We need a three-jaw power chuck for CNC lathes that turn forged blanks, 75 to 300 mm in outside diameter. No bar stock passes through the spindle. Count on 300 a year. It's a premium product: buyers pay for grip and long life. They clamp about 100,000 times a year and want ten years from it, in coolant and chips, with greasing once a shift. I want at least 220 kN of total grip at rest, 14 mm of jaw opening on the diameter, and 2,600 rpm with a third of that grip still there. If something in a jaw's drive breaks at speed, the jaw must stay in the chuck.

The lathe is fixed. Its spindle nose is ISO 702-1 A2-8: 139.719 mm taper, 16 mm high, six M16 on 171.4 mm, one 23.8 mm drive button. The bore behind it is 70 mm. The hydraulic cylinder pulls or pushes 82 kN over 40 mm and keeps its pressure if the supply fails. Its drawbar has an M30 x 3.5 internal thread, 60 mm deep, and its end stands 45 mm behind the spindle face when fully forward. The fitter can only reach it from the front. Other spindle noses will follow, so don't tie the whole chuck to this one. Customers have stocks of top jaws with 1.5 mm x 60° serrations, a 25.5 mm keyway and two M20 screws 43 mm apart, and those must fit.

Nothing may sweep wider than 500 mm or stand more than 280 mm in front of the spindle face, and the lot must stay under 150 kg. We're a machine shop with general CNC machines and grinders, working in small lots. We buy forgings but have no foundry, and there's no money for special-purpose machines.

# The design

**From 82 kN to 220 kN**

The cylinder gives 82 kN and the work needs 220 kN, so the chuck has to multiply force by at least 2.7 after friction. The jaws must also open 14 mm on the diameter, 7 mm each, within 40 mm of cylinder stroke.

Bell-crank levers can do this, but each lever's short arm would push its jaw through a line contact. With a third of the 220 kN, 73 kN, on a 62 mm wide nose of 10 mm radius, the contact pressure is 0.418 × √(73,000 × 206,000 / (62 × 10)), about 2,100 MPa, and the contact slides at every clamping. An inclined T-groove pulling on a hook spreads the same job over flat faces, so I choose a wedge plunger.

I give it 35 mm of stroke for 8 mm of jaw travel, a slope of 12.9°. That leaves 5 mm of cylinder stroke for setting. With molybdenum grease at friction 0.06, the wedge multiplies by (cos − 0.06 sin)/(sin + 0.06 cos) = 3.42, or 280 kN. The guides take about a tenth, and I rate the chuck at 249 kN. A 16° slope would give 232 kN before the guides and about 206 after them, too little. A 10° slope needs all 40 mm of stroke to open 14 mm.

**Hooks and grooves**

Without friction, each jaw's hook can see 82/3/sin 12.9° = 123 kN. With the chuck closed, hook and groove still overlap by 40.5 mm. Two ears bear over 11 mm each, so the pressure is 123,000/(2 × 11 × 40.5), about 140 MPa. An ear 15 mm thick, bent about the neck, sees 61,000 × 8.5/(40.5 × 15²/6), about 340 MPa before the notch is counted. That calls for a hard case on a tough core: 20MnCr5 for plunger and master jaws, with R3 roots on the hooks and half-round R7.5 sides in the grooves. The lips over the grooves are up to 16 mm thick.

**Guides, and how big the body must be**

The work pushes a top jaw 65 mm high, such as customers may fit, outward 41.5 mm in front of the face, while the hook pulls inward about 55 mm behind it. Ribs on the master jaw's sides carry this tipping moment in a cross-shaped guide. The jaw stands on two ribbed feet about 85 mm apart; the outer one presses with about 85 kN on some 800 mm², or 105 MPa. The body is tempered 42CrMo4 with induction-hardened guides, ground to 0.05 mm play.

The body is 381 mm across. At 315 mm only about 80 mm of serration would be left, and a nut holding two screws 43 mm apart is 75 mm long, so the top jaws could hardly be reset. At 450 mm the body alone gains about 46 kg, which breaks the mass limit.

**Keeping the jaws light**

Each jaw set weighs about 6.0 kg with its centre 110 mm from the axis at mid-stroke. At 2,600 rpm (272 rad/s) it pulls outward with 6.0 × 0.110 × 272², about 49 kN, against 83 kN of grip. Two choices make that possible. The top jaws supplied are 7075-T6 aluminium, 168 mm long and 55 mm high; steel ones would add 2.3 kg each and leave about 16 kN. And between its feet the master jaw is milled down to a 10 mm web, which saves roughly 1.8 kg, or 18 kN at speed.

The top jaw sits on the customers' serration. A two-hole T-nut keys it and takes both M20 screws. The flanks try to lift the jaw with 83 × tan 30° = 48 kN; the two screws hold about 150 kN at 300 N·m. Under each head 11 mm of aluminium is left over the keyway; the screw's 75 kN shears 2 × 30 × 11 mm² of it at about 115 MPa.

**If a hook breaks**

A 31.9 mm steel pin stands behind each jaw and reaches 14 mm into a pocket in it. The broken jaw meets the pin about half a millimetre beyond its open position. Under 60 kN the pin sees 75 MPa in shear and about 140 MPa in bending. It screws in from the rear and the adapter traps it. I leave it tempered and tough, because it would be struck.

**Joining the spindle from the front**

The spindle's M16 heads, 24 mm across on a radius of 85.7 mm, reach in to 73.7 mm. The plunger's bore has a radius of 78 mm, so the body can't be bolted straight to this nose. A separate 33 mm adapter carries the taper and those screws, and six M20 screws hold the body to it. Another nose then needs another adapter, and another draw screw if its drawbar differs.

The draw screw is captive in the plunger's stem behind a sleeve nut. A 19 mm hexagon key turns it through the centre of the cover. At M30 x 3.5 it carries 82,000/561, about 146 MPa. A sprung ball drops into one of four flutes, so the setting holds in steps of 0.875 mm. The stem and nut are 60 mm across and pass the 70 mm spindle bore.

**Stops, chips and grease**

When the cylinder pushes forward, a collar on the plunger meets a step in the body, so the cover carries no load. Rearward, an empty chuck ends its stroke on the adapter. The cover has a long sleeve that stays inside the plunger over the whole stroke, and a screw plug closes its end; chips in the key hole stop there. Each jaw has a nipple in its outer end, feeding the ribs and the hook through blind or plugged drillings.

**Making 300 a year**

Body, adapter and cover are turned, then milled and drilled. The guides run out at both ends so that a disc cutter and a grinding wheel can pass. Master jaws and plunger start as forgings, because cutting them from bar would waste much steel; they are machined, case hardened and ground. The cover is forged too, for its long sleeve. The top jaws and the small steel parts are turned or milled from bar. Standard screws, plugs, nipples and the ball detent are bought. The machining suits general CNC machines and grinders; the hardening must be bought in.

**Assembly**

The draw screw goes into the stem, followed by the sleeve nut, its lock screw and the detent. The plunger starts in its bore from behind, short of the guides. The master jaws slide in from the rim and the stop screws follow. Pushed inward against the pins, the jaws stand 17 mm in, with their hooks in front of the groove mouths; pushing the plunger home picks up all three and opens them. Then come nipples, T-nuts, adapter, mounting screws, cover with plug, and top jaws. At the lathe the adapter is bolted on alone first, and the chuck is hoisted to it by an eyebolt in the rim.

**Check against the brief**

Not yet in the model below: stronger master jaws and hooks, a preloaded draw screw, the speed limit marked on the body and, unless the buyer agrees to do without, wipers for the jaws. The chuck can't be released without them.

- Grip, 220 kN: 249 kN by calculation with fresh grease, to be proved on a grip meter. At friction 0.1 it falls to about 200 kN and misses, so the greasing each shift is not optional. If the meter shows under 220 kN at a shift's end, the slope must go to 7 mm in 37, which gives about 227 kN at friction 0.1.
- Opening, 14 mm: met, 16 mm.
- A third of the grip at 2,600 rpm: met by calculation with fresh grease. Taking all the outward pull off the grip, 41% is left at mid-stroke, 39% fully open and 34% with the top jaws set right out. Top jaws 174 mm long and 65 mm high would pull 59 kN there and leave about 29%, a miss; they need a cap of 2,500 rpm. The supplied ones, with their shorter screws, are 0.37 kg lighter, and that weight would sit 148 mm from the axis: leaving it off returns 0.37 × 0.148 × 272² = 4 kN, about 5%, but leaves less metal to bore. 34% is barely over a third, so the grip must be measured at 2,600 rpm with these jaws right out. At friction 0.1 only 66 − 49 = 17 kN a jaw would be left at mid-stroke and 66 − 55 = 11 kN right out, both a miss; if a shift's end comes near that, the jaws must be lighter. The wedge should hold back part of that loss under full pull; to be tested. A rating of 3,000 rpm would rest on that, and must wait for the test; the chuck is rated for 2,600. Customers' steel jaws of the larger size, 174 × 62 × 65 mm, reach their limit at 2,200 rpm as set. Right out, they add 2.9 × 0.135 × 272² = 29 kN to the 59 kN of outward pull, so their cap is 2,000 rpm: 88 × (2,000/2,600)² = 52 kN, which leaves 37% of the grip. At 2,600 they could let the work go, and steel jaws of the supplied size keep only 16 kN even at mid-stroke, so the handbook must have the lathe's control capped at 2,000 rpm whenever steel jaws up to the larger size are fitted, and the limit must be laser-marked on the body's front face, which isn't in the model yet. Whether stock jaws may run slower is still to be asked of the buyer.
- Work from 75 to 300 mm: met with bored jaws. At mid-stroke 75 mm work takes 19 mm off the nose; 300 mm work stands 131 mm from the nose, with 37 mm of jaw behind it on both sides of the screw hole. Large work sits in a step only about 15 mm deep, above the screw heads, and there misses the life below.
- A million clampings: missed by the draw screw. Without preload its thread swings ±73 MPa from the pull alone, and up to ±146 if the cylinder also pushes fully against the front stop; VDI 2230 gives an M30 about ±54 for a million. The drawbar must be clamped against the sleeve nut, over a shim that keeps the setting, and the sum redone. Of the jaws it is expected for work held at half their height, to be worked out and tested. Work held at full pull only in the top 15 mm, at an end of the stroke or with the jaws set right out, misses; I estimate 600,000 with jaws 65 mm high; the 55 mm ones take 8% off the tipping moment, which I don't count as a cure. That is the price of a light jaw and a compact hook. Both must be thickened, the hook toward the axis, where a slimmer cover sleeve and plug must make room, until a fatigue sum gives a million there too; the weight this adds must come off the top jaws as well.
- A broken drive keeps its jaw: met on static stress, 190 MPa combined against about 650 at yield; the blow is to be tested.
- Sweep, 500 mm: met, 394 mm as set and 434 mm with the jaws set right out.
- Length, 280 mm: met, 172 + 64 = 236 mm.
- Mass, 150 kg: met, about 135 kg.
- Spindle, drawbar, front access and top jaws: met. Taper, six M16, serration, keyway and screw spacing are as given, the button has a 24.2 mm hole, the draw screw enters the drawbar by 52 of its 60 mm, and at the lathe all is screwed from the front.
- Coolant and chips: the centre is closed, but the jaws have no wipers, so the chuck must be stripped and cleaned every six months. That is more than greasing: wipers must be added, unless the buyer, not yet asked, agrees to it.
- Cost: not costed.

design.py (build123d, millimetres) builds the pieces and their assembly, and ends with product, the parts list, where each made piece names the folder of its shop programs. Its other words: bodies: what moves as one, the first standing still; joins: how the copies of a body hold; joints: a tree, each at 0 in the pose drawn; holds_by: the pair that keeps a setting, or hand, or load; stops: copies that meet at the end of a range; couples: gears, screws, belts and cables; followers: pushed along until they touch; order: each copy with the way it comes from, and how far; show: about six seconds of the product at work; stands: false if it is held, hung or bolted down; mounted: what a wall, door or bench holds; hosted: borne by the machine named in part_of; part_of: the larger machine; yearly: how many are made in a year; spec: the ratings, loads, sizes and flows of such a product; aside: pushed off its place meanwhile.

FILE: design.py
"""Three-jaw closed-centre wedge power chuck, 381 mm, with an A2-8 adapter plate."""
from math import atan, cos, degrees, radians, sin, tan

from build123d import *


# The chuck's own frame: z along the spindle, 0 on the face; jaw 1 along +x; jaws fully open.
JAW_ANGLES = (0, 120, 240)
BETWEEN_JAWS = 60
STROKE, JAW_STROKE = 35, 8
WEDGE = degrees(atan(JAW_STROKE / STROKE))
PULL, GRIP = 82000, 249000  # newtons at the drawbar, and at the three jaws together, at rest and freshly greased
PLAY = 0.05  # in ground sliding fits
GAP = 0.5  # between faces that must not bear
EDGE_BREAK = 0.4  # on the mouths of holes, bores and guides in body and adapter

# ISO 4762 screws: head, key, pitch, clearance hole, counterbore
HEAD = {8: 13, 10: 16, 16: 24, 20: 30}
KEY = {8: 6, 10: 8, 16: 14, 20: 17}
PITCH = {5: 0.8, 6: 1, 8: 1.25, 10: 1.5, 12: 1.75, 20: 2.5, 42: 2}
CLEAR = {8: 9, 10: 11, 16: 17.5, 20: 22}
SINK = {8: 15, 10: 18, 16: 26, 20: 33}

# Body
BODY_D, BODY_T, RIM_CHAMFER, EDGE = 381, 145, 4, 1
BORE_D = 156
REGISTER_D, REGISTER_DEPTH = 300, 6  # H6 recess of a 15 inch power chuck
BACK_Z = REGISTER_DEPTH - BODY_T
RING_DS, RING_W, RING_DEPTH = (218, 255, 292), 1.4, 0.7  # sight grooves
MOUNT_M, MOUNT_CIRCLE, MOUNT_SINK, MOUNT_SPREAD = 20, 235, 21, 15  # the bolt circle of ISO 702-1 size 11
MOUNT_L = 150
MOUNT_ANGLES = [a + BETWEEN_JAWS + s * MOUNT_SPREAD for a in JAW_ANGLES for s in (-1, 1)]
EYE_M, EYE_ANGLE, EYE_Z = 12, 30, -73  # for a DIN 580 eyebolt, over the centre of mass of the chuck as it is hoisted
EYE_THREAD, EYE_DRILL = 22, 28
GUIDE_W, GUIDE_DEPTH = 62, 84
RIB_SPAN, RIB_T, RIB_Z, RIB_CHAMFER = 92, 26, -44, 1.5
RIB_FRONT, RIB_BACK = RIB_Z + RIB_T / 2, RIB_Z - RIB_T / 2
GROOVE_R = 1.5  # in the roots of the hardened guide grooves

# Jaw stop screw: its plain pin stands in a reamed hole of the body and catches the jaw if the hook breaks
STOP_R, STOP_D, STOP_REACH = 110, 32, 14
STOP_M, STOP_THREAD, STOP_TAP, STOP_SINK = 42, 15, 19, 25  # fine thread
STOP_CORE, STOP_HEAD, STOP_L = STOP_M - PITCH[STOP_M], STOP_SINK - GAP, STOP_REACH - GUIDE_DEPTH - BACK_Z - STOP_SINK

# Jaw face: serration 1.5 x 60 degrees, key 25.5, two M20 screws 43 apart
TOOTH, TOOTH_ANGLE, TOOTH_FLAT = 1.5, 60, 0.25
ROOT = TOOTH / 4 / tan(radians(TOOTH_ANGLE / 2))
CREST = ROOT - TOOTH_FLAT / 2 / tan(radians(TOOTH_ANGLE / 2))
JAW_M, JAW_SCREW_SPACING = 20, 43
KEY_W, JAW_SCREW_L = 25.5, 40

# Master jaw
SERRATION_Z, MASTER_OUT = 9, 191.5
MASTER_IN = 77.5
RELIEF_W, RELIEF_R = 4.2, 2  # half-round wheel run-out at the roots of the ribs
LEDGE_R = 4  # root of the step, where the grip passes from the serration to the hook
SLOT_W, SLOT_H, SLOT_LIP, SLOT_CORNER, SLOT_R = 39, 11, 13, 14.5, 2  # T-slot
LIP_CHAMFER, LIP_RUNOUT = 0.8, 9
SLOT_Z = SERRATION_Z - SLOT_LIP - SLOT_H
WEB_T, WAIST_R = 10, 8.5  # between its two ribbed feet the jaw is cut down to a web
WAISTS = [(160, SLOT_Z - 5), (MASTER_OUT - 5, RIB_BACK - 2)]  # outer end and ceiling of each step of that cut
HOOK_LEAD, RIB_LEAD = 2, 1.5  # lead-in chamfers

# Grease ways: all are blind or plugged, and open only on the ground faces of the ribs and the hook
NIPPLE_M, NIPPLE_THREAD, NIPPLE_WELL_D, NIPPLE_WELL = 6, 8, 25, 11  # DIN 71412 A
GREASE_D, GREASE_L, GREASE_RS = 5, 95, (86, 167)  # main way, and the cross drilling in each foot
FEED_Z, FEED_L = -55, 52  # branch to the hook, where the plunger always covers it
BLANK_M, BLANK_L, BLANK_THREAD = 5, 4, 5.5  # set screws that plug the cross drillings
CROSS_D = BLANK_M - PITCH[BLANK_M]
OUTLET_D, RIB_OUTLET_Y, EAR_OUTLET_Y = 2.5, 38, 17
FURROW_W, FURROW_DEPTH, FURROW_R, RIB_FURROW_L, EAR_FURROW_ZS = 2, 0.6, 6, 13, (-52, -74)  # grease grooves

# Top jaw and T-nut
JAW_L, JAW_W, JAW_H, NOSE_W, NOSE_ANGLE = 168, 62, 55, 27, 30
NOSE_L = (JAW_W - NOSE_W) / 2 * tan(radians(NOSE_ANGLE))
JAW_OUTLINE = [(0, -NOSE_W / 2), (NOSE_L, -JAW_W / 2), (JAW_L, -JAW_W / 2), (JAW_L, JAW_W / 2), (NOSE_L, JAW_W / 2), (0, NOSE_W / 2)]
JAW_HOLE, JAW_SINK = 85, 36
JAW_HOLES = [(JAW_HOLE, 0), (JAW_HOLE + JAW_SCREW_SPACING, 0)]
NOSE_R = MASTER_IN - 36.5 * TOOTH  # the jaws are set by whole teeth, crest in gap
KEYWAY_DEPTH = 8
TEE_L, TEE_W, TEE_FOOT, TEE_H = 75, 35, 10, 30

# Cover
COVER_D, KEYHOLE_D, KEYHOLE_DEPTH = 196, 48, 68
COVER_T, COVER_PLAY, SLEEVE_D = 8, 0.3, 53
NOTCH_R, NOTCH_W, NOTCH_CORNER = 64.5, GUIDE_W + 2 * GAP, 3.5
COVER_M, COVER_SCREW_R, COVER_SINK, LOW_HEAD, LOW_KEY = 8, 87, 5.5, 5, 5  # DIN 7984
COVER_SCREW_L, COVER_THREAD, COVER_DRILL = 16, 17, 22
PLUG_M, PLUG_PITCH, PLUG_L, PLUG_D, PLUG_T, PLUG_SOCKET = 36, 1.5, 16, 42, 5, 10.5  # DIN 908, the key hole's floor
PLUG_Z = -KEYHOLE_DEPTH - PLUG_T
SLEEVE_L = PLUG_L - PLUG_Z

# Wedge plunger; the hook's heights count square to the wedge, from the floor of its groove
PLUNGER_Z = -COVER_T - GAP
PLUNGER_L = PLUNGER_Z - BACK_Z - STROKE
COLLAR_D, COLLAR_T, COLLAR_RELIEF = 164, 8, 3  # stops the cylinder's push on a step in the body
STEP_D, STEP_Z = COLLAR_D + 2 * GAP, BACK_Z + STROKE + COLLAR_T
HOOK_R, HOOK_W, HOOK_T, NECK_W, LIP_T, ROOT_R = 31.5, 48, 15, 20, 16, 3
THROAT_W, GROOVE_W, SHOULDER = NECK_W + 2 * ROOT_R, HOOK_W + HOOK_T, HOOK_T + LIP_T + GAP
HOOK_IN = SLEEVE_D / 2 + JAW_STROKE + GAP  # the hook's tip is cut back to clear the cover's sleeve
PICKUP = round((GUIDE_DEPTH + PLUNGER_Z) * JAW_STROKE / STROKE)  # so far inward, the hooks meet the mouths of their grooves
POCKET_W, POCKET_DEPTH = STOP_D + 2 * GAP, STOP_REACH + 2 * GAP
POCKET_IN, POCKET_OUT = STOP_R - POCKET_W / 2, STOP_R + STOP_D / 2 + PICKUP
SOCKET_D, SOCKET_DEPTH, PASSAGE_D = SLEEVE_D + 2 * GAP, SLEEVE_L - COVER_T + 1, 25
STEM_D, STEM_OUT = 60, 69  # the stem, with its nut, ends so far behind the body

# Sleeve nut and draw screw
NUT_M, NUT_PITCH, NUT_L, FLANGE_T, FLANGE_AF = 48, 1.5, 26, 14, 55
UNDERCUT_W, UNDERCUT_D, RUNOUT_D = 4, 45.5, 49  # thread reliefs of nut and stem
STEM_Z = FLANGE_T - BODY_T - STEM_OUT
LOCK_M, LOCK_L, LOCK_Z = 5, 6, STEM_Z + (NUT_L + UNDERCUT_W) / 2  # set screw that locks the nut
LOCK_TIP_D, LOCK_TIP_OUT, LOCK_TIP_L = 2.4, 1.2, 2.3  # its brass tip
DRAW_M, DRAW_PITCH, DRAW_THREAD = 30, 3.5, 55  # ISO M30 x 3.5 for the drawbar
DRAW_L, SHANK_D = NUT_L + FLANGE_T + DRAW_THREAD, DRAW_M - 0.1
NUT_BORE = DRAW_M + 0.2
DRAW_HEAD_D, DRAW_HEAD_H, DRAW_FILLET, TIP_CHAMFER, END_FLOAT = 44, 30, 0.8, 2.5, 0.3
CHAMBER_D, CHAMBER_DEPTH = DRAW_HEAD_D + 2 * GAP, NUT_L + DRAW_HEAD_H + END_FLOAT
HEX_AF, HEX_DEPTH, HEX_DRILL, CENTRE_DEPTH = 19, 15, 18, 4
FLUTES, FLUTE_R, FLUTE_L, FLUTE_DEPTH = 4, 3, 4, 0.6
DETENT_M, DETENT_L, BALL_D, BALL_OUT = 6, 14, 3.5, 1
BALL_SET = BALL_OUT - (NUT_BORE - SHANK_D) / 2 - FLUTE_DEPTH  # the ball is pressed in so far when it lies in a flute

# Adapter plate: ISO 702-1 A2-8 short taper
ADAPTER_D, ADAPTER_T, ADAPTER_BORE = REGISTER_D - 0.02, 33, 100
TAPER_D, TAPER_ANGLE, TAPER_L, SEAT_DEPTH, SEAT_RELIEF_D = 139.719, 7.125, 15, 18, 138
TAPER_END_D = TAPER_D - 2 * TAPER_L * tan(radians(TAPER_ANGLE))
SPINDLE_M, SPINDLE_L, SPINDLE_CIRCLE, SPINDLE_SINK = 16, 40, 171.4, 17
BUTTON_D, BUTTON_DEPTH, BUTTON_ANGLE = 24.2, 10, 30
RETAIN_M, RETAIN_L, RETAIN_R, RETAIN_SINK, RETAIN_THREAD, RETAIN_DRILL = 10, 35, 134, 12, 17, 23
SPINDLE_Z = BACK_Z - ADAPTER_T

UP = (Align.CENTER, Align.CENTER, Align.MIN)
DOWN = (Align.CENTER, Align.CENTER, Align.MAX)
OUTWARD = (Align.MIN, Align.CENTER)
STANDING = (Align.CENTER, Align.MIN)
WEDGE_PLANE = Plane(Pos(HOOK_R, 0, -COVER_T) * Rot(0, -WEDGE, 0))  # x square to the wedge, z along it


def circle(radius, angles):
    return [(radius * cos(radians(a)), radius * sin(radians(a))) for a in angles]


def on_wedge(z, height=0):
    """The (x, z) of a place so high over the floor of the T-groove."""
    return HOOK_R + height / cos(radians(WEDGE)) - (z + COVER_T) * tan(radians(WEDGE)), z


MOUNT_HOLES = circle(MOUNT_CIRCLE / 2, MOUNT_ANGLES)
COVER_HOLES = circle(COVER_SCREW_R, [a + BETWEEN_JAWS for a in JAW_ANGLES])
RETAIN_HOLES = circle(RETAIN_R, [a + BETWEEN_JAWS for a in JAW_ANGLES])
STOP_HOLES = circle(STOP_R, JAW_ANGLES)
SPINDLE_HOLES = circle(SPINDLE_CIRCLE / 2, range(0, 360, 60))
BUTTON_HOLE = circle(SPINDLE_CIRCLE / 2, [BUTTON_ANGLE])
TEE_HOLES = circle(JAW_SCREW_SPACING / 2, (180, 0))
EYE = Rot(0, 0, EYE_ANGLE) * Pos(BODY_D / 2, 0, EYE_Z) * Rot(0, 90, 0)
MOUTH_IN, MOUTH_OUT = (on_wedge(PLUNGER_Z - EDGE, height)[0] for height in (0, HOOK_T))
FEED = Pos(on_wedge(FEED_Z)[0], 0, FEED_Z) * Rot(0, -90 - WEDGE, 0)
# A grease crossing: the middle of a sliding face, the span and thickness under it, and its outlets' distance from the middle
CROSSINGS = [(FEED, HOOK_W, HOOK_T, EAR_OUTLET_Y), *[(Pos(r, 0, RIB_FRONT), RIB_SPAN, RIB_T, RIB_OUTLET_Y) for r in GREASE_RS]]
BLANKS = [at * Pos(0, span / 2, -thick / 2) * Rot(-90, 0, 0) for at, span, thick, _ in CROSSINGS]
# A grease groove: its distance from the middle, and the centres of its two run-outs
FURROWS = [(EAR_OUTLET_Y, *[on_wedge(z, HOOK_T + FURROW_R - FURROW_DEPTH) for z in EAR_FURROW_ZS]),
           *[(RIB_OUTLET_Y, (r, z), (r + RIB_FURROW_L, z))
             for r in GREASE_RS for z in (RIB_FRONT + FURROW_R - FURROW_DEPTH, RIB_BACK - FURROW_R + FURROW_DEPTH)]]
# A lead-in: from this far off the middle, on this corner, so large, and the way (x, z) into the metal
LEADS = [(0, on_wedge(-GUIDE_DEPTH), HOOK_LEAD, (1, 1)), (THROAT_W / 2 - GAP, on_wedge(-GUIDE_DEPTH, HOOK_T), HOOK_LEAD, (-1, 1)),
         *[(GUIDE_W / 2, corner, RIB_LEAD, (1, way))
           for z, way in ((RIB_FRONT, -1), (RIB_BACK, 1)) for corner in (on_wedge(z, SHOULDER), (WAISTS[0][0], z))]]


def from_front(points, z):
    return [Pos(x, y, z) for x, y in points]


def from_rear(points, z):
    return [Pos(x, y, z) * Rot(180, 0, 0) for x, y in points]


def both_sides(y, width):
    """Two planes from which a side profile, extruded by width, lies from y outward on each side."""
    return Plane.XZ.offset(y), Plane.XZ.offset(-y - width)


def tapped_hole(m, thread, drilled):
    """The room of a blind tapped hole, down from z = 0."""
    with BuildPart() as hole:
        Cylinder(m / 2, thread, align=DOWN)
        Cylinder((m - PITCH[m]) / 2, drilled, align=DOWN)
    return hole.part


def serration(length):
    """The gaps of a row of teeth that point up; the pitch line runs from x = 0."""
    with BuildSketch() as gaps:
        with Locations((length / 2, 0)), GridLocations(TOOTH, 0, round(length / TOOTH), 1):
            Polygon((0, -ROOT), ((TOOTH - TOOTH_FLAT) / 2, CREST), ((TOOTH_FLAT - TOOTH) / 2, CREST), align=None)
    return gaps.sketch


def make_body():
    cover_hole = tapped_hole(COVER_M, COVER_THREAD, COVER_DRILL)
    retain_hole = tapped_hole(RETAIN_M, RETAIN_THREAD, RETAIN_DRILL)
    eye_hole = tapped_hole(EYE_M, EYE_THREAD, EYE_DRILL)
    stop_hole = tapped_hole(STOP_M, STOP_TAP, STOP_SINK)
    mouths = [(COVER_D, Pos()), (SINK[MOUNT_M], MOUNT_HOLES), (EYE_M, EYE), (STEP_D, from_rear([(0, 0)], BACK_Z)),
              (CLEAR[MOUNT_M], from_rear(MOUNT_HOLES, BACK_Z)), (STOP_M, from_rear(STOP_HOLES, BACK_Z)),
              (RETAIN_M, from_rear(RETAIN_HOLES, BACK_Z))]
    with BuildPart() as body:
        Cylinder(BODY_D / 2, BODY_T, align=DOWN)
        chamfer(body.edges().sort_by(Axis.Z)[-1], RIM_CHAMFER)
        chamfer(body.edges().sort_by(Axis.Z)[0], EDGE)
        CounterBoreHole(BORE_D / 2, COVER_D / 2, COVER_T)
        with Locations((0, 0, BACK_Z)):
            Cylinder(REGISTER_D / 2, REGISTER_DEPTH, align=DOWN, mode=Mode.SUBTRACT)
            Cylinder(STEP_D / 2, STEP_Z - BACK_Z, align=UP, mode=Mode.SUBTRACT)
        for z in (-BODY_T, STEP_Z):  # mouths of the register and the bore
            chamfer(body.edges().filter_by_position(Axis.Z, z - PLAY, z + PLAY).sort_by(SortBy.LENGTH)[0], EDGE)
        with BuildSketch(Plane.XZ):  # sight grooves
            with Locations([(d / 2, 0) for d in RING_DS]):
                Polygon((0, -RING_DEPTH), (RING_W / 2, 0), (-RING_W / 2, 0), align=None)
        revolve(axis=Axis.Z, mode=Mode.SUBTRACT)
        for angle in JAW_ANGLES:  # cross-shaped guides
            with BuildSketch(Plane.YZ.rotated((0, 0, angle))):
                Rectangle(GUIDE_W, GUIDE_DEPTH + GAP, align=(Align.CENTER, Align.MAX))
                Trapezoid(GUIDE_W + 2 * EDGE, EDGE, 45, rotation=180, align=STANDING)
                with Locations((0, RIB_Z)):
                    RectangleRounded(RIB_SPAN + 2 * GAP, RIB_T, GROOVE_R)
            extrude(amount=BODY_D / 2, mode=Mode.SUBTRACT)
        rim = body.faces().sort_by(SortBy.AREA)[-1]
        chamfer(rim.edges().filter_by_position(Axis.Z, BACK_Z, -COVER_T), EDGE_BREAK)  # mouths of the guides
        with Locations(MOUNT_HOLES):
            CounterBoreHole(CLEAR[MOUNT_M] / 2, SINK[MOUNT_M] / 2, MOUNT_SINK)
        with Locations(from_rear(STOP_HOLES, BACK_Z)):
            add(stop_hole, mode=Mode.SUBTRACT)
            Hole(STOP_D / 2, -GUIDE_DEPTH - BACK_Z)
        with Locations(from_front(COVER_HOLES, -COVER_T)):
            add(cover_hole, mode=Mode.SUBTRACT)
        with Locations(from_rear(RETAIN_HOLES, BACK_Z)):
            add(retain_hole, mode=Mode.SUBTRACT)
        with Locations(EYE):
            add(eye_hole, mode=Mode.SUBTRACT)
        for d, places in mouths:
            with Locations(places):
                Cone(d / 2 - EDGE, d / 2 + EDGE_BREAK, EDGE + EDGE_BREAK, align=DOWN, mode=Mode.SUBTRACT)
    return body.part


def make_master_jaw():
    gaps = serration(MASTER_OUT - MASTER_IN)
    width, rib = GUIDE_W - PLAY, RIB_T - PLAY
    with BuildPart() as jaw:
        with BuildSketch(Plane.YZ.offset(HOOK_IN)) as section:
            with Locations((0, RIB_Z)):
                Rectangle(RIB_SPAN, rib)
            chamfer(section.vertices(), RIB_CHAMFER)
            with Locations((0, -GUIDE_DEPTH)):
                Rectangle(width, GUIDE_DEPTH + SERRATION_Z + CREST, align=STANDING)
            with Locations((0, RIB_Z)), GridLocations(width, rib + RELIEF_W, 2, 2):
                SlotOverall(RELIEF_W, 2 * RELIEF_R, rotation=90, mode=Mode.SUBTRACT)
            with Locations((0, -COVER_T - GAP)):
                RectangleRounded(KEY_W, GUIDE_DEPTH, LEDGE_R, align=STANDING, mode=Mode.SUBTRACT)
        extrude(amount=MASTER_OUT - HOOK_IN)
        with BuildPart(mode=Mode.SUBTRACT) as slot:  # the T-slot ends short of the step's root
            with BuildSketch(Plane.XY.offset(SLOT_Z)), Locations((MASTER_IN, 0)):
                RectangleRounded(MASTER_OUT, SLOT_W, SLOT_CORNER, align=OUTWARD)
            extrude(amount=SLOT_H)
            fillet(slot.faces().filter_by(Axis.Z).edges(), SLOT_R)
        with BuildSketch(Plane.XY.offset(SLOT_Z + SLOT_H)), Locations((MASTER_IN, 0)):  # its chamfered lips
            RectangleRounded(MASTER_OUT, KEY_W + 2 * LIP_CHAMFER, LIP_RUNOUT, align=OUTWARD)
        extrude(amount=2 * LIP_CHAMFER, taper=45, mode=Mode.SUBTRACT)
        with BuildSketch(WEDGE_PLANE) as hook:  # inclined T-hook and its shoulder
            with Locations((PLAY / 2, 0)):
                Rectangle(HOOK_T - PLAY, HOOK_W, align=OUTWARD)
                Rectangle(MASTER_OUT, NECK_W, align=OUTWARD)
            with Locations((SHOULDER, 0)):
                Rectangle(MASTER_OUT, BODY_D, align=OUTWARD)
            fillet(hook.vertices().filter_by_position(Axis.Y, -THROAT_W / 2, THROAT_W / 2), ROOT_R)
        extrude(amount=BODY_T, both=True, mode=Mode.INTERSECT)
        with BuildSketch(Plane.XZ), Locations((0, -COVER_T - GAP)):  # ledge that runs under the cover
            RectangleRounded(2 * MASTER_IN, BODY_T, LEDGE_R, align=STANDING)
        extrude(amount=GUIDE_W, both=True, mode=Mode.SUBTRACT)
        with BuildSketch(Plane.XZ), Locations((MASTER_IN, SERRATION_Z)):
            add(gaps)
        extrude(amount=GUIDE_W, both=True, mode=Mode.SUBTRACT)
        for out, ceiling in WAISTS:  # lightens the jaw; its outer end stays whole and shuts the guide
            with BuildPart(mode=Mode.SUBTRACT) as waist:
                with BuildSketch(*both_sides(WEB_T / 2, GUIDE_W)), Locations((STOP_R, ceiling)):
                    RectangleRounded(out - STOP_R, BODY_T, WAIST_R, align=(Align.MIN, Align.MAX))
                extrude(amount=GUIDE_W)
                fillet(waist.faces().filter_by(Axis.Y).edges(), ROOT_R)
        with BuildSketch(Plane.XY.offset(-GUIDE_DEPTH)), Locations((POCKET_IN, 0)):  # takes the stop screw's pin
            SlotOverall(POCKET_OUT - POCKET_IN, POCKET_W, align=OUTWARD)
        extrude(amount=POCKET_DEPTH, mode=Mode.SUBTRACT)
        for y, corner, size, (u, v) in LEADS:
            with BuildSketch(*both_sides(y, GUIDE_W)), Locations(corner):
                Rectangle(size * 2 ** 0.5, 3 * size, rotation=45 * u * v)
            extrude(amount=GUIDE_W, mode=Mode.SUBTRACT)
        for y, start, end in FURROWS:
            with BuildSketch(*both_sides(y - FURROW_W / 2, FURROW_W)):
                SlotArc(Edge.make_line(start, end), 2 * FURROW_R)
            extrude(amount=FURROW_W, mode=Mode.SUBTRACT)
        with Locations(Pos(MASTER_OUT, 0, RIB_Z) * Rot(0, 90, 0)):  # grease ways
            CounterBoreHole(NIPPLE_M / 2, NIPPLE_WELL_D / 2, NIPPLE_WELL, NIPPLE_WELL + NIPPLE_THREAD)
            Hole(GREASE_D / 2, NIPPLE_WELL + GREASE_L)
        with Locations(FEED):
            Hole(CROSS_D / 2, FEED_L)
        for (at, span, thick, y), mouth in zip(CROSSINGS, BLANKS):
            with Locations(mouth):
                CounterBoreHole(CROSS_D / 2, BLANK_M / 2, BLANK_THREAD, span / 2 + y + OUTLET_D)
            with Locations(at * Pos(0, y), at * Pos(0, -y)):
                Hole(OUTLET_D / 2, thick)
    return jaw.part


def make_top_jaw():
    """Origin: the nose, on the serration's pitch line."""
    gaps = serration(JAW_L)
    with BuildPart() as jaw:
        with BuildSketch(Plane.XY.offset(-CREST)):
            Polygon(*JAW_OUTLINE, align=None)
        extrude(amount=JAW_H + CREST)
        Box(2 * JAW_L, KEY_W, 2 * KEYWAY_DEPTH, mode=Mode.SUBTRACT)
        with Locations(from_front(JAW_HOLES, JAW_H)):
            CounterBoreHole(CLEAR[JAW_M] / 2, SINK[JAW_M] / 2, JAW_SINK)
        with BuildSketch(Plane.XZ), Locations((JAW_L, 0)):
            add(gaps, rotation=180)
        extrude(amount=JAW_W, both=True, mode=Mode.SUBTRACT)
    return jaw.part


def make_t_nut():
    with BuildPart() as nut:
        Box(TEE_L, TEE_W, TEE_FOOT, align=UP)
        Box(TEE_L, KEY_W - PLAY, TEE_H, align=UP)
        chamfer(nut.edges().group_by(Axis.Z)[0] + nut.edges().group_by(Axis.Z)[-1], EDGE / 2)
        with Locations(TEE_HOLES):
            Hole(JAW_M / 2)
    return nut.part


def make_plunger():
    with BuildPart() as plunger:
        with Locations((0, 0, STEP_Z)):
            Cylinder(COLLAR_D / 2, COLLAR_T, align=DOWN)
            chamfer(plunger.edges().filter_by(GeomType.CIRCLE), EDGE / 2)
            Cylinder(BORE_D / 2 - GAP, COLLAR_RELIEF, align=UP)
        with Locations((0, 0, PLUNGER_Z)):
            Cylinder((BORE_D - PLAY) / 2, PLUNGER_L - COLLAR_T - COLLAR_RELIEF, align=DOWN)
            chamfer(plunger.edges().sort_by(Axis.Z)[-1], EDGE)
            Cylinder(STEM_D / 2, PLUNGER_Z - STEM_Z, align=DOWN)
            chamfer(plunger.edges().sort_by(Axis.Z)[0], EDGE)
            CounterBoreHole(PASSAGE_D / 2, SOCKET_D / 2, SOCKET_DEPTH)
        with Locations((0, 0, STEM_Z)):  # chamber for the screw's head, thread and relief for the nut
            Cylinder(CHAMBER_D / 2, CHAMBER_DEPTH, align=UP, mode=Mode.SUBTRACT)
            Cylinder(NUT_M / 2, NUT_L, align=UP, mode=Mode.SUBTRACT)
        with Locations((0, 0, STEM_Z + NUT_L)):
            Cylinder(RUNOUT_D / 2, UNDERCUT_W, align=UP, mode=Mode.SUBTRACT)
        with Locations(Pos(0, 0, LOCK_Z) * Rot(0, -90, 0)):
            Cylinder(LOCK_M / 2, STEM_D, align=UP, mode=Mode.SUBTRACT)
        for angle in JAW_ANGLES:  # inclined T-grooves with half-round sides, each under a flat
            with BuildSketch(Rot(0, 0, angle) * WEDGE_PLANE.location):
                with Locations((HOOK_T / 2, 0)):
                    SlotOverall(GROOVE_W, HOOK_T, rotation=90)
                Rectangle(HOOK_T + LIP_T, THROAT_W, align=OUTWARD)
                with Locations((HOOK_T + LIP_T, 0)):
                    Rectangle(BORE_D, BORE_D, align=OUTWARD)
            extrude(amount=BODY_T, both=True, mode=Mode.SUBTRACT)
        with BuildSketch(Plane.XY.offset(PLUNGER_Z)), PolarLocations(MOUTH_IN - EDGE, len(JAW_ANGLES)):  # their chamfered mouths
            RectangleRounded(MOUTH_OUT - MOUTH_IN + 2 * EDGE, GROOVE_W + 2 * EDGE, HOOK_T / 2 + EDGE, align=OUTWARD)
        extrude(amount=-2 * EDGE, taper=45, mode=Mode.SUBTRACT)
    return plunger.part


def make_draw_screw():
    """Origin: the underside of the head."""
    with BuildPart() as screw:
        Cylinder(DRAW_HEAD_D / 2, DRAW_HEAD_H, align=UP)
        chamfer(screw.edges().filter_by(GeomType.CIRCLE), EDGE / 2)
        Cylinder(SHANK_D / 2, DRAW_L, align=DOWN)
        fillet(screw.edges().filter_by_position(Axis.Z, 0, 0).sort_by(SortBy.LENGTH)[0], DRAW_FILLET)
        with Locations((0, 0, -DRAW_L)):
            Cylinder(DRAW_M / 2, DRAW_THREAD, align=UP)
        chamfer(screw.edges().sort_by(Axis.Z)[0], TIP_CHAMFER)
        with Locations((0, 0, -DRAW_L)):  # 60 degree centre hole
            Cone(CENTRE_DEPTH * tan(radians(30)), 0, CENTRE_DEPTH, align=UP, mode=Mode.SUBTRACT)
        with BuildSketch(Plane.XY.offset(DRAW_HEAD_H)):
            RegularPolygon(HEX_AF / 2, 6, major_radius=False)
        extrude(amount=-HEX_DEPTH, mode=Mode.SUBTRACT)
        with Locations((0, 0, DRAW_HEAD_H)):
            Hole(HEX_AF / 2, HEX_DRILL)
        with Locations((0, 0, -NUT_L - FLANGE_T / 2)), PolarLocations(SHANK_D / 2 - FLUTE_DEPTH + FLUTE_R, FLUTES):
            Cylinder(FLUTE_R, FLUTE_L, mode=Mode.SUBTRACT)  # detent flutes
            with Locations((0, 0, -FLUTE_L / 2), (0, 0, FLUTE_L / 2)):
                Sphere(FLUTE_R, mode=Mode.SUBTRACT)
    return screw.part


def make_sleeve_nut():
    """Origin: the face of the flange that seats on the stem."""
    with BuildPart() as nut:
        with Locations((0, 0, UNDERCUT_W)):
            Cylinder(NUT_M / 2, NUT_L - UNDERCUT_W, align=UP)
        Cylinder(UNDERCUT_D / 2, UNDERCUT_W, align=UP)
        Cylinder(STEM_D / 2, FLANGE_T, align=DOWN)
        Hole(NUT_BORE / 2)
        chamfer(nut.edges().group_by(Axis.Z)[0] + nut.edges().group_by(Axis.Z)[-1], EDGE)
        Box(STEM_D + 1, FLANGE_AF, 2 * NUT_L, mode=Mode.INTERSECT)  # spanner flats
        with Locations(Pos(0, 0, -FLANGE_T / 2) * Rot(0, 90, 0)):
            Cylinder(DETENT_M / 2, STEM_D, align=UP, mode=Mode.SUBTRACT)
    return nut.part


def make_stop_screw():
    """Origin: the shoulder that seats in the body."""
    with BuildPart() as screw:
        with Locations((0, 0, STOP_HEAD)):
            Cylinder(STOP_M / 2, STOP_THREAD, align=DOWN)
        Cylinder(STOP_CORE / 2 - GAP, STOP_HEAD, align=UP)
        Cylinder((STOP_D - 2 * PLAY) / 2, STOP_L, align=DOWN)
        chamfer(screw.edges().group_by(Axis.Z)[0] + screw.edges().group_by(Axis.Z)[-1], EDGE)
        with BuildSketch(Plane.XY.offset(STOP_HEAD)):
            RegularPolygon(HEX_AF / 2, 6, major_radius=False)
        extrude(amount=-HEX_DEPTH, mode=Mode.SUBTRACT)
        with Locations((0, 0, STOP_HEAD)):
            Hole(HEX_AF / 2, HEX_DRILL)
    return screw.part


def make_cover():
    with BuildPart() as cover:
        Cylinder((COVER_D - COVER_PLAY) / 2, COVER_T, align=DOWN)
        Cylinder(SLEEVE_D / 2, SLEEVE_L, align=DOWN)  # stays in the plunger and keeps chips off the wedges
        CounterBoreHole(PLUG_M / 2, KEYHOLE_D / 2, -PLUG_Z)
        chamfer(cover.edges().group_by(Axis.Z)[0] + cover.edges().group_by(Axis.Z)[-1], EDGE / 2)
        with BuildSketch(), PolarLocations(NOTCH_R, len(JAW_ANGLES)):
            RectangleRounded(COVER_D / 2, NOTCH_W, NOTCH_CORNER, align=OUTWARD)
        extrude(amount=-COVER_T, mode=Mode.SUBTRACT)
        with Locations(COVER_HOLES):
            CounterBoreHole(CLEAR[COVER_M] / 2, SINK[COVER_M] / 2, COVER_SINK)
    return cover.part


def make_adapter():
    """Origin: the face that seats on the spindle."""
    with BuildPart() as plate:
        Cylinder(ADAPTER_D / 2, ADAPTER_T, align=UP)
        chamfer(plate.edges().filter_by(GeomType.CIRCLE), EDGE)
        Hole(ADAPTER_BORE / 2)
        Cone(TAPER_D / 2, TAPER_END_D / 2, TAPER_L, align=UP, mode=Mode.SUBTRACT)
        Cone(TAPER_D / 2 + EDGE, TAPER_D / 2 - EDGE, 2 * EDGE, align=UP, mode=Mode.SUBTRACT)  # chamfered mouth
        with Locations((0, 0, TAPER_L)):
            Cylinder(SEAT_RELIEF_D / 2, SEAT_DEPTH - TAPER_L, align=UP, mode=Mode.SUBTRACT)
        with Locations(MOUNT_HOLES):
            Hole(MOUNT_M / 2)
        with Locations(from_front(SPINDLE_HOLES, ADAPTER_T)):
            CounterBoreHole(CLEAR[SPINDLE_M] / 2, SINK[SPINDLE_M] / 2, SPINDLE_SINK)
        with Locations(from_rear(RETAIN_HOLES, 0)):
            CounterBoreHole(CLEAR[RETAIN_M] / 2, SINK[RETAIN_M] / 2, RETAIN_SINK)
        with Locations(BUTTON_HOLE):  # takes the spindle's drive button
            Hole(BUTTON_D / 2, BUTTON_DEPTH)
        for z in (0, SEAT_DEPTH, ADAPTER_T):  # mouths of the bore and the holes
            mouths = plate.edges().filter_by_position(Axis.Z, z - PLAY, z + PLAY).filter_by(GeomType.CIRCLE)
            chamfer([edge for edge in mouths if edge.radius < TAPER_END_D / 2], EDGE_BREAK)
    return plate.part


def make_screw(m, length, head=None, key=None):
    head, key = head or m, key or KEY[m]
    with BuildPart() as screw:
        Cylinder(HEAD[m] / 2, head, align=UP)
        fillet(screw.edges().sort_by(Axis.Z)[-1], m / 10)
        Cylinder(m / 2, length, align=DOWN)
        chamfer(screw.edges().sort_by(Axis.Z)[0], 0.6)
        with BuildSketch(Plane.XY.offset(head)):
            RegularPolygon(key / 2, 6, major_radius=False)
        extrude(amount=-0.55 * head, mode=Mode.SUBTRACT)
    return screw.part


def make_centre_plug():
    with BuildPart() as plug:
        Cylinder(PLUG_D / 2, PLUG_T, align=UP)
        chamfer(plug.edges().sort_by(Axis.Z)[-1], EDGE / 2)
        Cylinder(PLUG_M / 2, PLUG_L, align=DOWN)
        chamfer(plug.edges().sort_by(Axis.Z)[0], EDGE)
        with BuildSketch(Plane.XY.offset(PLUG_T)):
            RegularPolygon(HEX_AF / 2, 6, major_radius=False)
        extrude(amount=-PLUG_SOCKET, mode=Mode.SUBTRACT)
    return plug.part


def make_grease_plug():
    with BuildPart() as screw:
        Cylinder(BLANK_M / 2, BLANK_L, align=DOWN)
        chamfer(screw.edges().sort_by(Axis.Z)[0], 0.6)
        with BuildSketch():
            RegularPolygon(1.25, 6, major_radius=False)
        extrude(amount=-2, mode=Mode.SUBTRACT)
    return screw.part


def make_grease_nipple():
    with BuildPart() as nipple:
        with BuildSketch(Plane.XZ):
            Polygon((0, 3), (1.25, 3), (1.25, -5.5), (2.4, -5.5), (NIPPLE_M / 2, -4.9), (NIPPLE_M / 2, 3), (2.45, 4.4),
                    (2.45, 5.8), (3.25, 6.8), (3.25, 7.9), (1.6, 10.5), (0, 10.5), align=None)
        revolve(axis=Axis.Z)
        with BuildSketch():
            RegularPolygon(3.5, 6, major_radius=False, rotation=30)
            Circle(1.25, mode=Mode.SUBTRACT)
        extrude(amount=3)
    return nipple.part


def make_detent_body():
    with BuildPart() as sleeve:
        Cylinder(DETENT_M / 2, DETENT_L, align=DOWN)
        chamfer(sleeve.edges().filter_by(GeomType.CIRCLE), EDGE / 2)
        Hole(BALL_D / 2 + PLAY, 0.6 * DETENT_L)
        with Locations((0, 0, -DETENT_L)):
            Box(DETENT_M, 1, 1.2, align=UP, mode=Mode.SUBTRACT)  # screwdriver slot
    return sleeve.part


def make_detent_ball():
    with BuildPart() as ball:
        with Locations((0, 0, BALL_OUT - BALL_D / 2)):
            Sphere(BALL_D / 2)
    return ball.part


def make_lock_screw():
    with BuildPart() as screw:
        with Locations((0, 0, LOCK_L)):
            Cylinder(LOCK_M / 2, LOCK_L - LOCK_TIP_OUT, align=DOWN)
        chamfer(screw.edges().filter_by(GeomType.CIRCLE), PITCH[LOCK_M] / 2)
        Cylinder(LOCK_TIP_D / 2, LOCK_TIP_L, align=UP, mode=Mode.SUBTRACT)
        with BuildSketch(Plane.XY.offset(LOCK_L)):
            RegularPolygon(1.25, 6, major_radius=False)
        extrude(amount=-2, mode=Mode.SUBTRACT)
    return screw.part


def make_lock_tip():
    with BuildPart() as tip:
        Cylinder(LOCK_TIP_D / 2, LOCK_TIP_L, align=UP)
    return tip.part


CHUCK = Location((0, 0, BODY_D / 2), (90, 0, 90))  # face toward -y, jaw 1 upright
JAWS = [CHUCK * Rot(0, 0, a) for a in JAW_ANGLES]
TOP_JAW = Pos(NOSE_R, 0, SERRATION_Z)
T_NUT = TOP_JAW * Pos(JAW_HOLE + JAW_SCREW_SPACING / 2, 0, -SLOT_LIP - TEE_FOOT)
NIPPLE = Pos(MASTER_OUT - NIPPLE_WELL, 0, RIB_Z) * Rot(0, 90, 0)
DETENT = CHUCK * Pos(NUT_BORE / 2, 0, STEM_Z - FLANGE_T / 2) * Rot(0, -90, 0)
LOCK = CHUCK * Pos(-NUT_M / 2, 0, LOCK_Z) * Rot(0, -90, 0)

if __name__ == "__main__":
    master_jaw, top_jaw, t_nut, nipple = make_master_jaw(), make_top_jaw(), make_t_nut(), make_grease_nipple()
    jaw_screw, mounting_screw = make_screw(JAW_M, JAW_SCREW_L), make_screw(MOUNT_M, MOUNT_L)
    cover_screw, stop_screw, grease_plug = make_screw(COVER_M, COVER_SCREW_L, LOW_HEAD, LOW_KEY), make_stop_screw(), make_grease_plug()
    adapter_screw, spindle_screw = make_screw(RETAIN_M, RETAIN_L), make_screw(SPINDLE_M, SPINDLE_L)
    assembly = Compound(children=[
        CHUCK * make_body(),  # Body-1
        CHUCK * make_cover(),  # Cover-1
        CHUCK * Pos(0, 0, PLUG_Z) * make_centre_plug(),  # Centre plug-1
        CHUCK * Pos(0, 0, SPINDLE_Z) * make_adapter(),  # Adapter plate-1
        CHUCK * make_plunger(),  # Wedge plunger-1
        CHUCK * Pos(0, 0, STEM_Z + NUT_L) * make_draw_screw(),  # Draw screw-1
        CHUCK * Pos(0, 0, STEM_Z) * make_sleeve_nut(),  # Sleeve nut-1
        DETENT * make_detent_body(),  # Detent body-1
        DETENT * Pos(0, 0, -BALL_SET) * make_detent_ball(),  # Detent ball-1
        LOCK * make_lock_screw(),  # Lock screw-1
        LOCK * make_lock_tip(),  # Lock screw tip-1
        *[jaw * master_jaw for jaw in JAWS],  # Master jaw
        *[jaw * TOP_JAW * top_jaw for jaw in JAWS],  # Top jaw
        *[jaw * T_NUT * t_nut for jaw in JAWS],  # T-nut
        *[jaw * NIPPLE * nipple for jaw in JAWS],  # Grease nipple
        *[jaw * at * Pos(0, 0, -GAP / 2) * grease_plug for jaw in JAWS for at in BLANKS],  # Grease plug
        *[jaw * TOP_JAW * at * jaw_screw for jaw in JAWS for at in from_front(JAW_HOLES, JAW_H - JAW_SINK)],  # Jaw screw
        *[CHUCK * at * mounting_screw for at in from_front(MOUNT_HOLES, -MOUNT_SINK)],  # Mounting screw
        *[CHUCK * at * cover_screw for at in from_front(COVER_HOLES, -COVER_SINK)],  # Cover screw
        *[CHUCK * at * stop_screw for at in from_rear(STOP_HOLES, BACK_Z + STOP_SINK)],  # Jaw stop screw
        *[CHUCK * at * adapter_screw for at in from_rear(RETAIN_HOLES, SPINDLE_Z + RETAIN_SINK)],  # Adapter screw
        *[CHUCK * at * spindle_screw for at in from_front(SPINDLE_HOLES, BACK_Z - SPINDLE_SINK)],  # Spindle screw
    ])


def copies(name, count):
    return [f"{name}-{n}" for n in range(1, count + 1)]


def point(frame, x, y, z):
    return list((frame * Pos(x, y, z)).position)


def cap_screw(m, length):
    return {"bought": f"ISO4762 M{m}x{length}", "finish": "blackened steel"}  # class 12.9


def thread(male, d, pitch, start, end, at=(0, 0)):
    return {"male": male, "d": d, "pitch": pitch, "from": [*at, start], "to": [*at, end]}


FRONT, REAR = [0, -1, 0], [0, 1, 0]
RADIAL = {n: [-sin(radians(a)), 0, cos(radians(a))] for n, a in enumerate(JAW_ANGLES, 1)}
GREASE_PLUGS = {n: copies("Grease plug", n * len(BLANKS))[-len(BLANKS):] for n in RADIAL}
BALL_PLUNGER = "ball plunger M6 x 14, slot, steel, 7 to 14 N"
SET_SCREW = "set screw with brass tip M5 x 6, socket 2.5"
PLUNGER = ["Wedge plunger-1", "Sleeve nut-1", "Lock screw-1", "Lock screw tip-1", "Detent body-1"]

product = {
    "name": "Three-jaw wedge power chuck, 381 mm, A2-8",
    "yearly": 300,
    "part_of": "CNC lathe",
    "stands": False,
    "mounted": ["Adapter plate-1"],
    "pieces": {
        "Body": {"folder": "body", "material": "alloy steel 42CrMo4", "finish": "ground steel",
                 "threads": [thread(False, STOP_M, PITCH[STOP_M], BACK_Z, BACK_Z + STOP_TAP, at) for at in STOP_HOLES]},
        "Master jaw": {"folder": "master_jaw", "material": "case-hardening steel 20MnCr5", "finish": "ground steel"},
        "Top jaw": {"folder": "top_jaw", "material": "aluminium 7075-T6", "finish": "bright aluminium"},  # light soft jaws, for top speed
        "T-nut": {"folder": "t_nut", "material": "alloy steel 42CrMo4", "finish": "blackened steel"},
        "Wedge plunger": {"folder": "plunger", "material": "case-hardening steel 20MnCr5", "finish": "ground steel",
                          "threads": [thread(False, NUT_M, NUT_PITCH, STEM_Z, STEM_Z + NUT_L)]},
        "Draw screw": {"folder": "draw_screw", "material": "alloy steel 42CrMo4", "finish": "blackened steel",
                       "threads": [thread(True, DRAW_M, DRAW_PITCH, -DRAW_L, DRAW_THREAD - DRAW_L)]},
        "Sleeve nut": {"folder": "sleeve_nut", "material": "alloy steel 42CrMo4", "finish": "blackened steel",
                       "threads": [thread(True, NUT_M, NUT_PITCH, UNDERCUT_W, NUT_L)]},
        "Jaw stop screw": {"folder": "stop_screw", "material": "alloy steel 42CrMo4", "finish": "blackened steel",
                           "threads": [thread(True, STOP_M, PITCH[STOP_M], STOP_HEAD - STOP_THREAD, STOP_HEAD)]},
        "Cover": {"folder": "cover", "material": "steel C45", "finish": "blackened steel"},
        "Adapter plate": {"folder": "adapter", "material": "steel C45", "finish": "ground steel"},
        "Jaw screw": cap_screw(JAW_M, JAW_SCREW_L),
        "Mounting screw": cap_screw(MOUNT_M, MOUNT_L),
        "Cover screw": {"bought": "low head socket screw DIN 7984 M8x16", "material": "steel, 8.8", "finish": "blackened steel", "grams": 10,
                        "threads": [thread(True, COVER_M, PITCH[COVER_M], -COVER_SCREW_L, 0)]},
        "Centre plug": {"bought": "screw plug DIN908 M36x1.5, steel, hexagon socket 19", "material": "mild steel S235",
                        "finish": "zinc steel", "grams": 146, "threads": [thread(True, PLUG_M, PLUG_PITCH, -PLUG_L, 0)]},
        "Grease plug": {"bought": f"ISO4026 M{BLANK_M}x{BLANK_L}", "finish": "blackened steel"},
        "Adapter screw": cap_screw(RETAIN_M, RETAIN_L),
        "Spindle screw": {**cap_screw(SPINDLE_M, SPINDLE_L), "hosted": True},
        "Grease nipple": {"bought": "grease nipple M6, DIN 71412 A, straight", "material": "zinc steel", "finish": "zinc steel",
                          "grams": 3.1, "threads": [thread(True, NIPPLE_M, PITCH[NIPPLE_M], -5.5, 0)]},
        "Detent body": {"bought": BALL_PLUNGER, "material": "mild steel", "finish": "blackened steel", "grams": 2.36,
                        "threads": [thread(True, DETENT_M, PITCH[DETENT_M], -DETENT_L, 0)]},
        "Detent ball": {"bought": BALL_PLUNGER, "material": "hardened steel", "finish": "hardened steel", "grams": 0.175},
        "Lock screw": {"bought": SET_SCREW, "material": "steel, 45H", "finish": "black steel", "grams": 0.47,
                       "threads": [thread(True, LOCK_M, PITCH[LOCK_M], LOCK_TIP_OUT, LOCK_L)]},
        "Lock screw tip": {"bought": SET_SCREW, "material": "brass", "finish": "brass", "grams": 0.088},
    },
    "bodies": {
        "body": ["Body-1"],
        "plunger": PLUNGER,
        "draw screw": ["Draw screw-1"],
        "ball": ["Detent ball-1"],
        **{f"jaw {n}": [f"Master jaw-{n}", f"Top jaw-{n}", f"T-nut-{n}", f"Grease nipple-{n}",
                        f"Jaw screw-{2 * n - 1}", f"Jaw screw-{2 * n}", *GREASE_PLUGS[n]] for n in RADIAL},
    },
    "joins": [["Detent body-1", "Sleeve nut-1", "glue"],  # all screwed in with thread-locking compound
              *[[plug, f"Master jaw-{n}", "glue"] for n in RADIAL for plug in GREASE_PLUGS[n]]],
    "joints": [
        # The load that moves and holds the plunger is the lathe's hydraulic cylinder, through its drawbar
        {"name": "draw", "type": "slide", "on": "body", "moves": "plunger", "at": point(CHUCK, 0, 0, -COVER_T - PLUNGER_L / 2),
         "axis": REAR, "range": [0, STROKE], "holds_by": "load"},
        # The power stroke; with its screws loosened a top jaw is also set along its master jaw, by whole teeth
        *[{"name": f"jaw {n}", "type": "slide", "on": "body", "moves": f"jaw {n}", "at": point(JAWS[n - 1], STOP_R, 0, RIB_Z),
           "axis": way, "range": [-JAW_STROKE, 0]} for n, way in RADIAL.items()],
        # Turned by a key with the centre plug out, the captive screw runs into the lathe's drawbar; it has a little end float
        {"name": "connect", "type": "hinge", "on": "plunger", "moves": "draw screw", "at": point(CHUCK, 0, 0, STEM_Z),
         "axis": REAR, "holds_by": ["Detent ball-1", "Draw screw-1"]},
        {"name": "detent", "type": "slide", "on": "plunger", "moves": "ball", "at": point(DETENT, 0, 0, 0),
         "axis": RADIAL[1], "range": [-BALL_SET, BALL_OUT - BALL_SET]},
    ],
    "couples": [{"follows": f"jaw {n}", "drive": "draw", "ratio": -JAW_STROKE / STROKE,
                 "between": [f"Master jaw-{n}", "Wedge plunger-1"]} for n in RADIAL],
    "followers": [{"joint": "detent", "between": ["Detent ball-1", "Draw screw-1"], "toward": -1}],
    # With work in the jaws the stroke ends on the work, before the plunger meets the adapter.
    "stops": [{"joint": "draw", "at": 0, "between": ["Wedge plunger-1", "Body-1"]},
              {"joint": "draw", "at": STROKE, "between": ["Wedge plunger-1", "Adapter plate-1"]}],
    "order": [
        {"put": ["Body-1"]},
        {"group": "plunger", "steps": [
            {"put": ["Wedge plunger-1"]},
            {"put": ["Draw screw-1"], "from": REAR, "travel": 60},
            {"put": ["Sleeve nut-1"], "from": REAR, "travel": 100},
            {"put": ["Lock screw-1", "Lock screw tip-1"], "from": [0, 0, -1], "travel": 70},
            {"put": ["Detent body-1", "Detent ball-1"], "from": RADIAL[1], "travel": 70}]},
        {"put": ["@plunger"], "from": REAR, "travel": 140},
        *[{"group": f"master jaw {n}", "steps": [
            {"put": [f"Master jaw-{n}"]},
            {"put": GREASE_PLUGS[n], "from": list(JAWS[n - 1].y_axis.direction), "travel": 30}]} for n in RADIAL],
        # The plunger waits in its bore behind the guides while the jaws slide in and get their stop screws. Pushed inward
        # against these, the jaws stand with their hooks before the grooves; the plunger takes them up and drives them back out
        *[{"put": [f"@master jaw {n}"], "from": way, "travel": 165,
           "aside": {copy: [0, GUIDE_DEPTH - COVER_T, 0] for copy in PLUNGER + ["Draw screw-1", "Detent ball-1"]}} for n, way in RADIAL.items()],
        {"put": copies("Jaw stop screw", 3), "from": REAR, "travel": 80},
        *[{"put": [f"Grease nipple-{n}", f"T-nut-{n}"], "from": way, "travel": 110} for n, way in RADIAL.items()],
        # As shipped; at the lathe the adapter is bolted to the spindle alone, and the chuck follows
        {"group": "adapter", "steps": [
            {"put": ["Adapter plate-1"]},
            {"put": copies("Spindle screw", 6), "from": FRONT, "travel": 65}]},
        {"put": ["@adapter"], "from": REAR, "travel": 140},
        {"put": copies("Adapter screw", 3), "from": REAR, "travel": 55},
        {"put": copies("Mounting screw", 6), "from": FRONT, "travel": 190},
        {"put": ["Cover-1"], "from": FRONT, "travel": 110},
        {"put": ["Centre plug-1"], "from": FRONT, "travel": 110},
        {"put": copies("Cover screw", 3), "from": FRONT, "travel": 50},
        {"put": copies("Top jaw", 3), "from": FRONT, "travel": 20},
        {"put": copies("Jaw screw", 6), "from": FRONT, "travel": 100},
    ],
    "show": [{"move": {"draw": STROKE}, "seconds": 1.5}, {"move": {"draw": 0}, "seconds": 1.5}] * 2,
    "spec": {
        # With the aluminium top jaws; steel ones, up to 174 x 62 x 65 mm, are capped at 2000 rpm.
        "rpm": 2600,
        "size": [BODY_D, None, None],
        "mates": [["Adapter plate-1", "A2-8 chuck"], ["Draw screw-1", "M30"], ["Body-1", "M12"]],
        # The grip holds for molybdenum grease (friction 0.06), and is a fifth less at friction 0.1.
        # The three jaws move alike and share the pull; their whole grip is counted at jaw 1
        "work": [{"drive": "draw", "by": "fluid", "out": "jaw 1", "travel": JAW_STROKE, "newtons": GRIP, "rated": PULL}],
        "loads": [{"joint": "draw", "newtons": PULL},
                  *[{"on": f"Top jaw-{n}", "newtons": GRIP / 3, "way": way, "at": point(JAWS[n - 1] * TOP_JAW, 0, 0, JAW_H / 2)}
                    for n, way in RADIAL.items()]],
    },
}
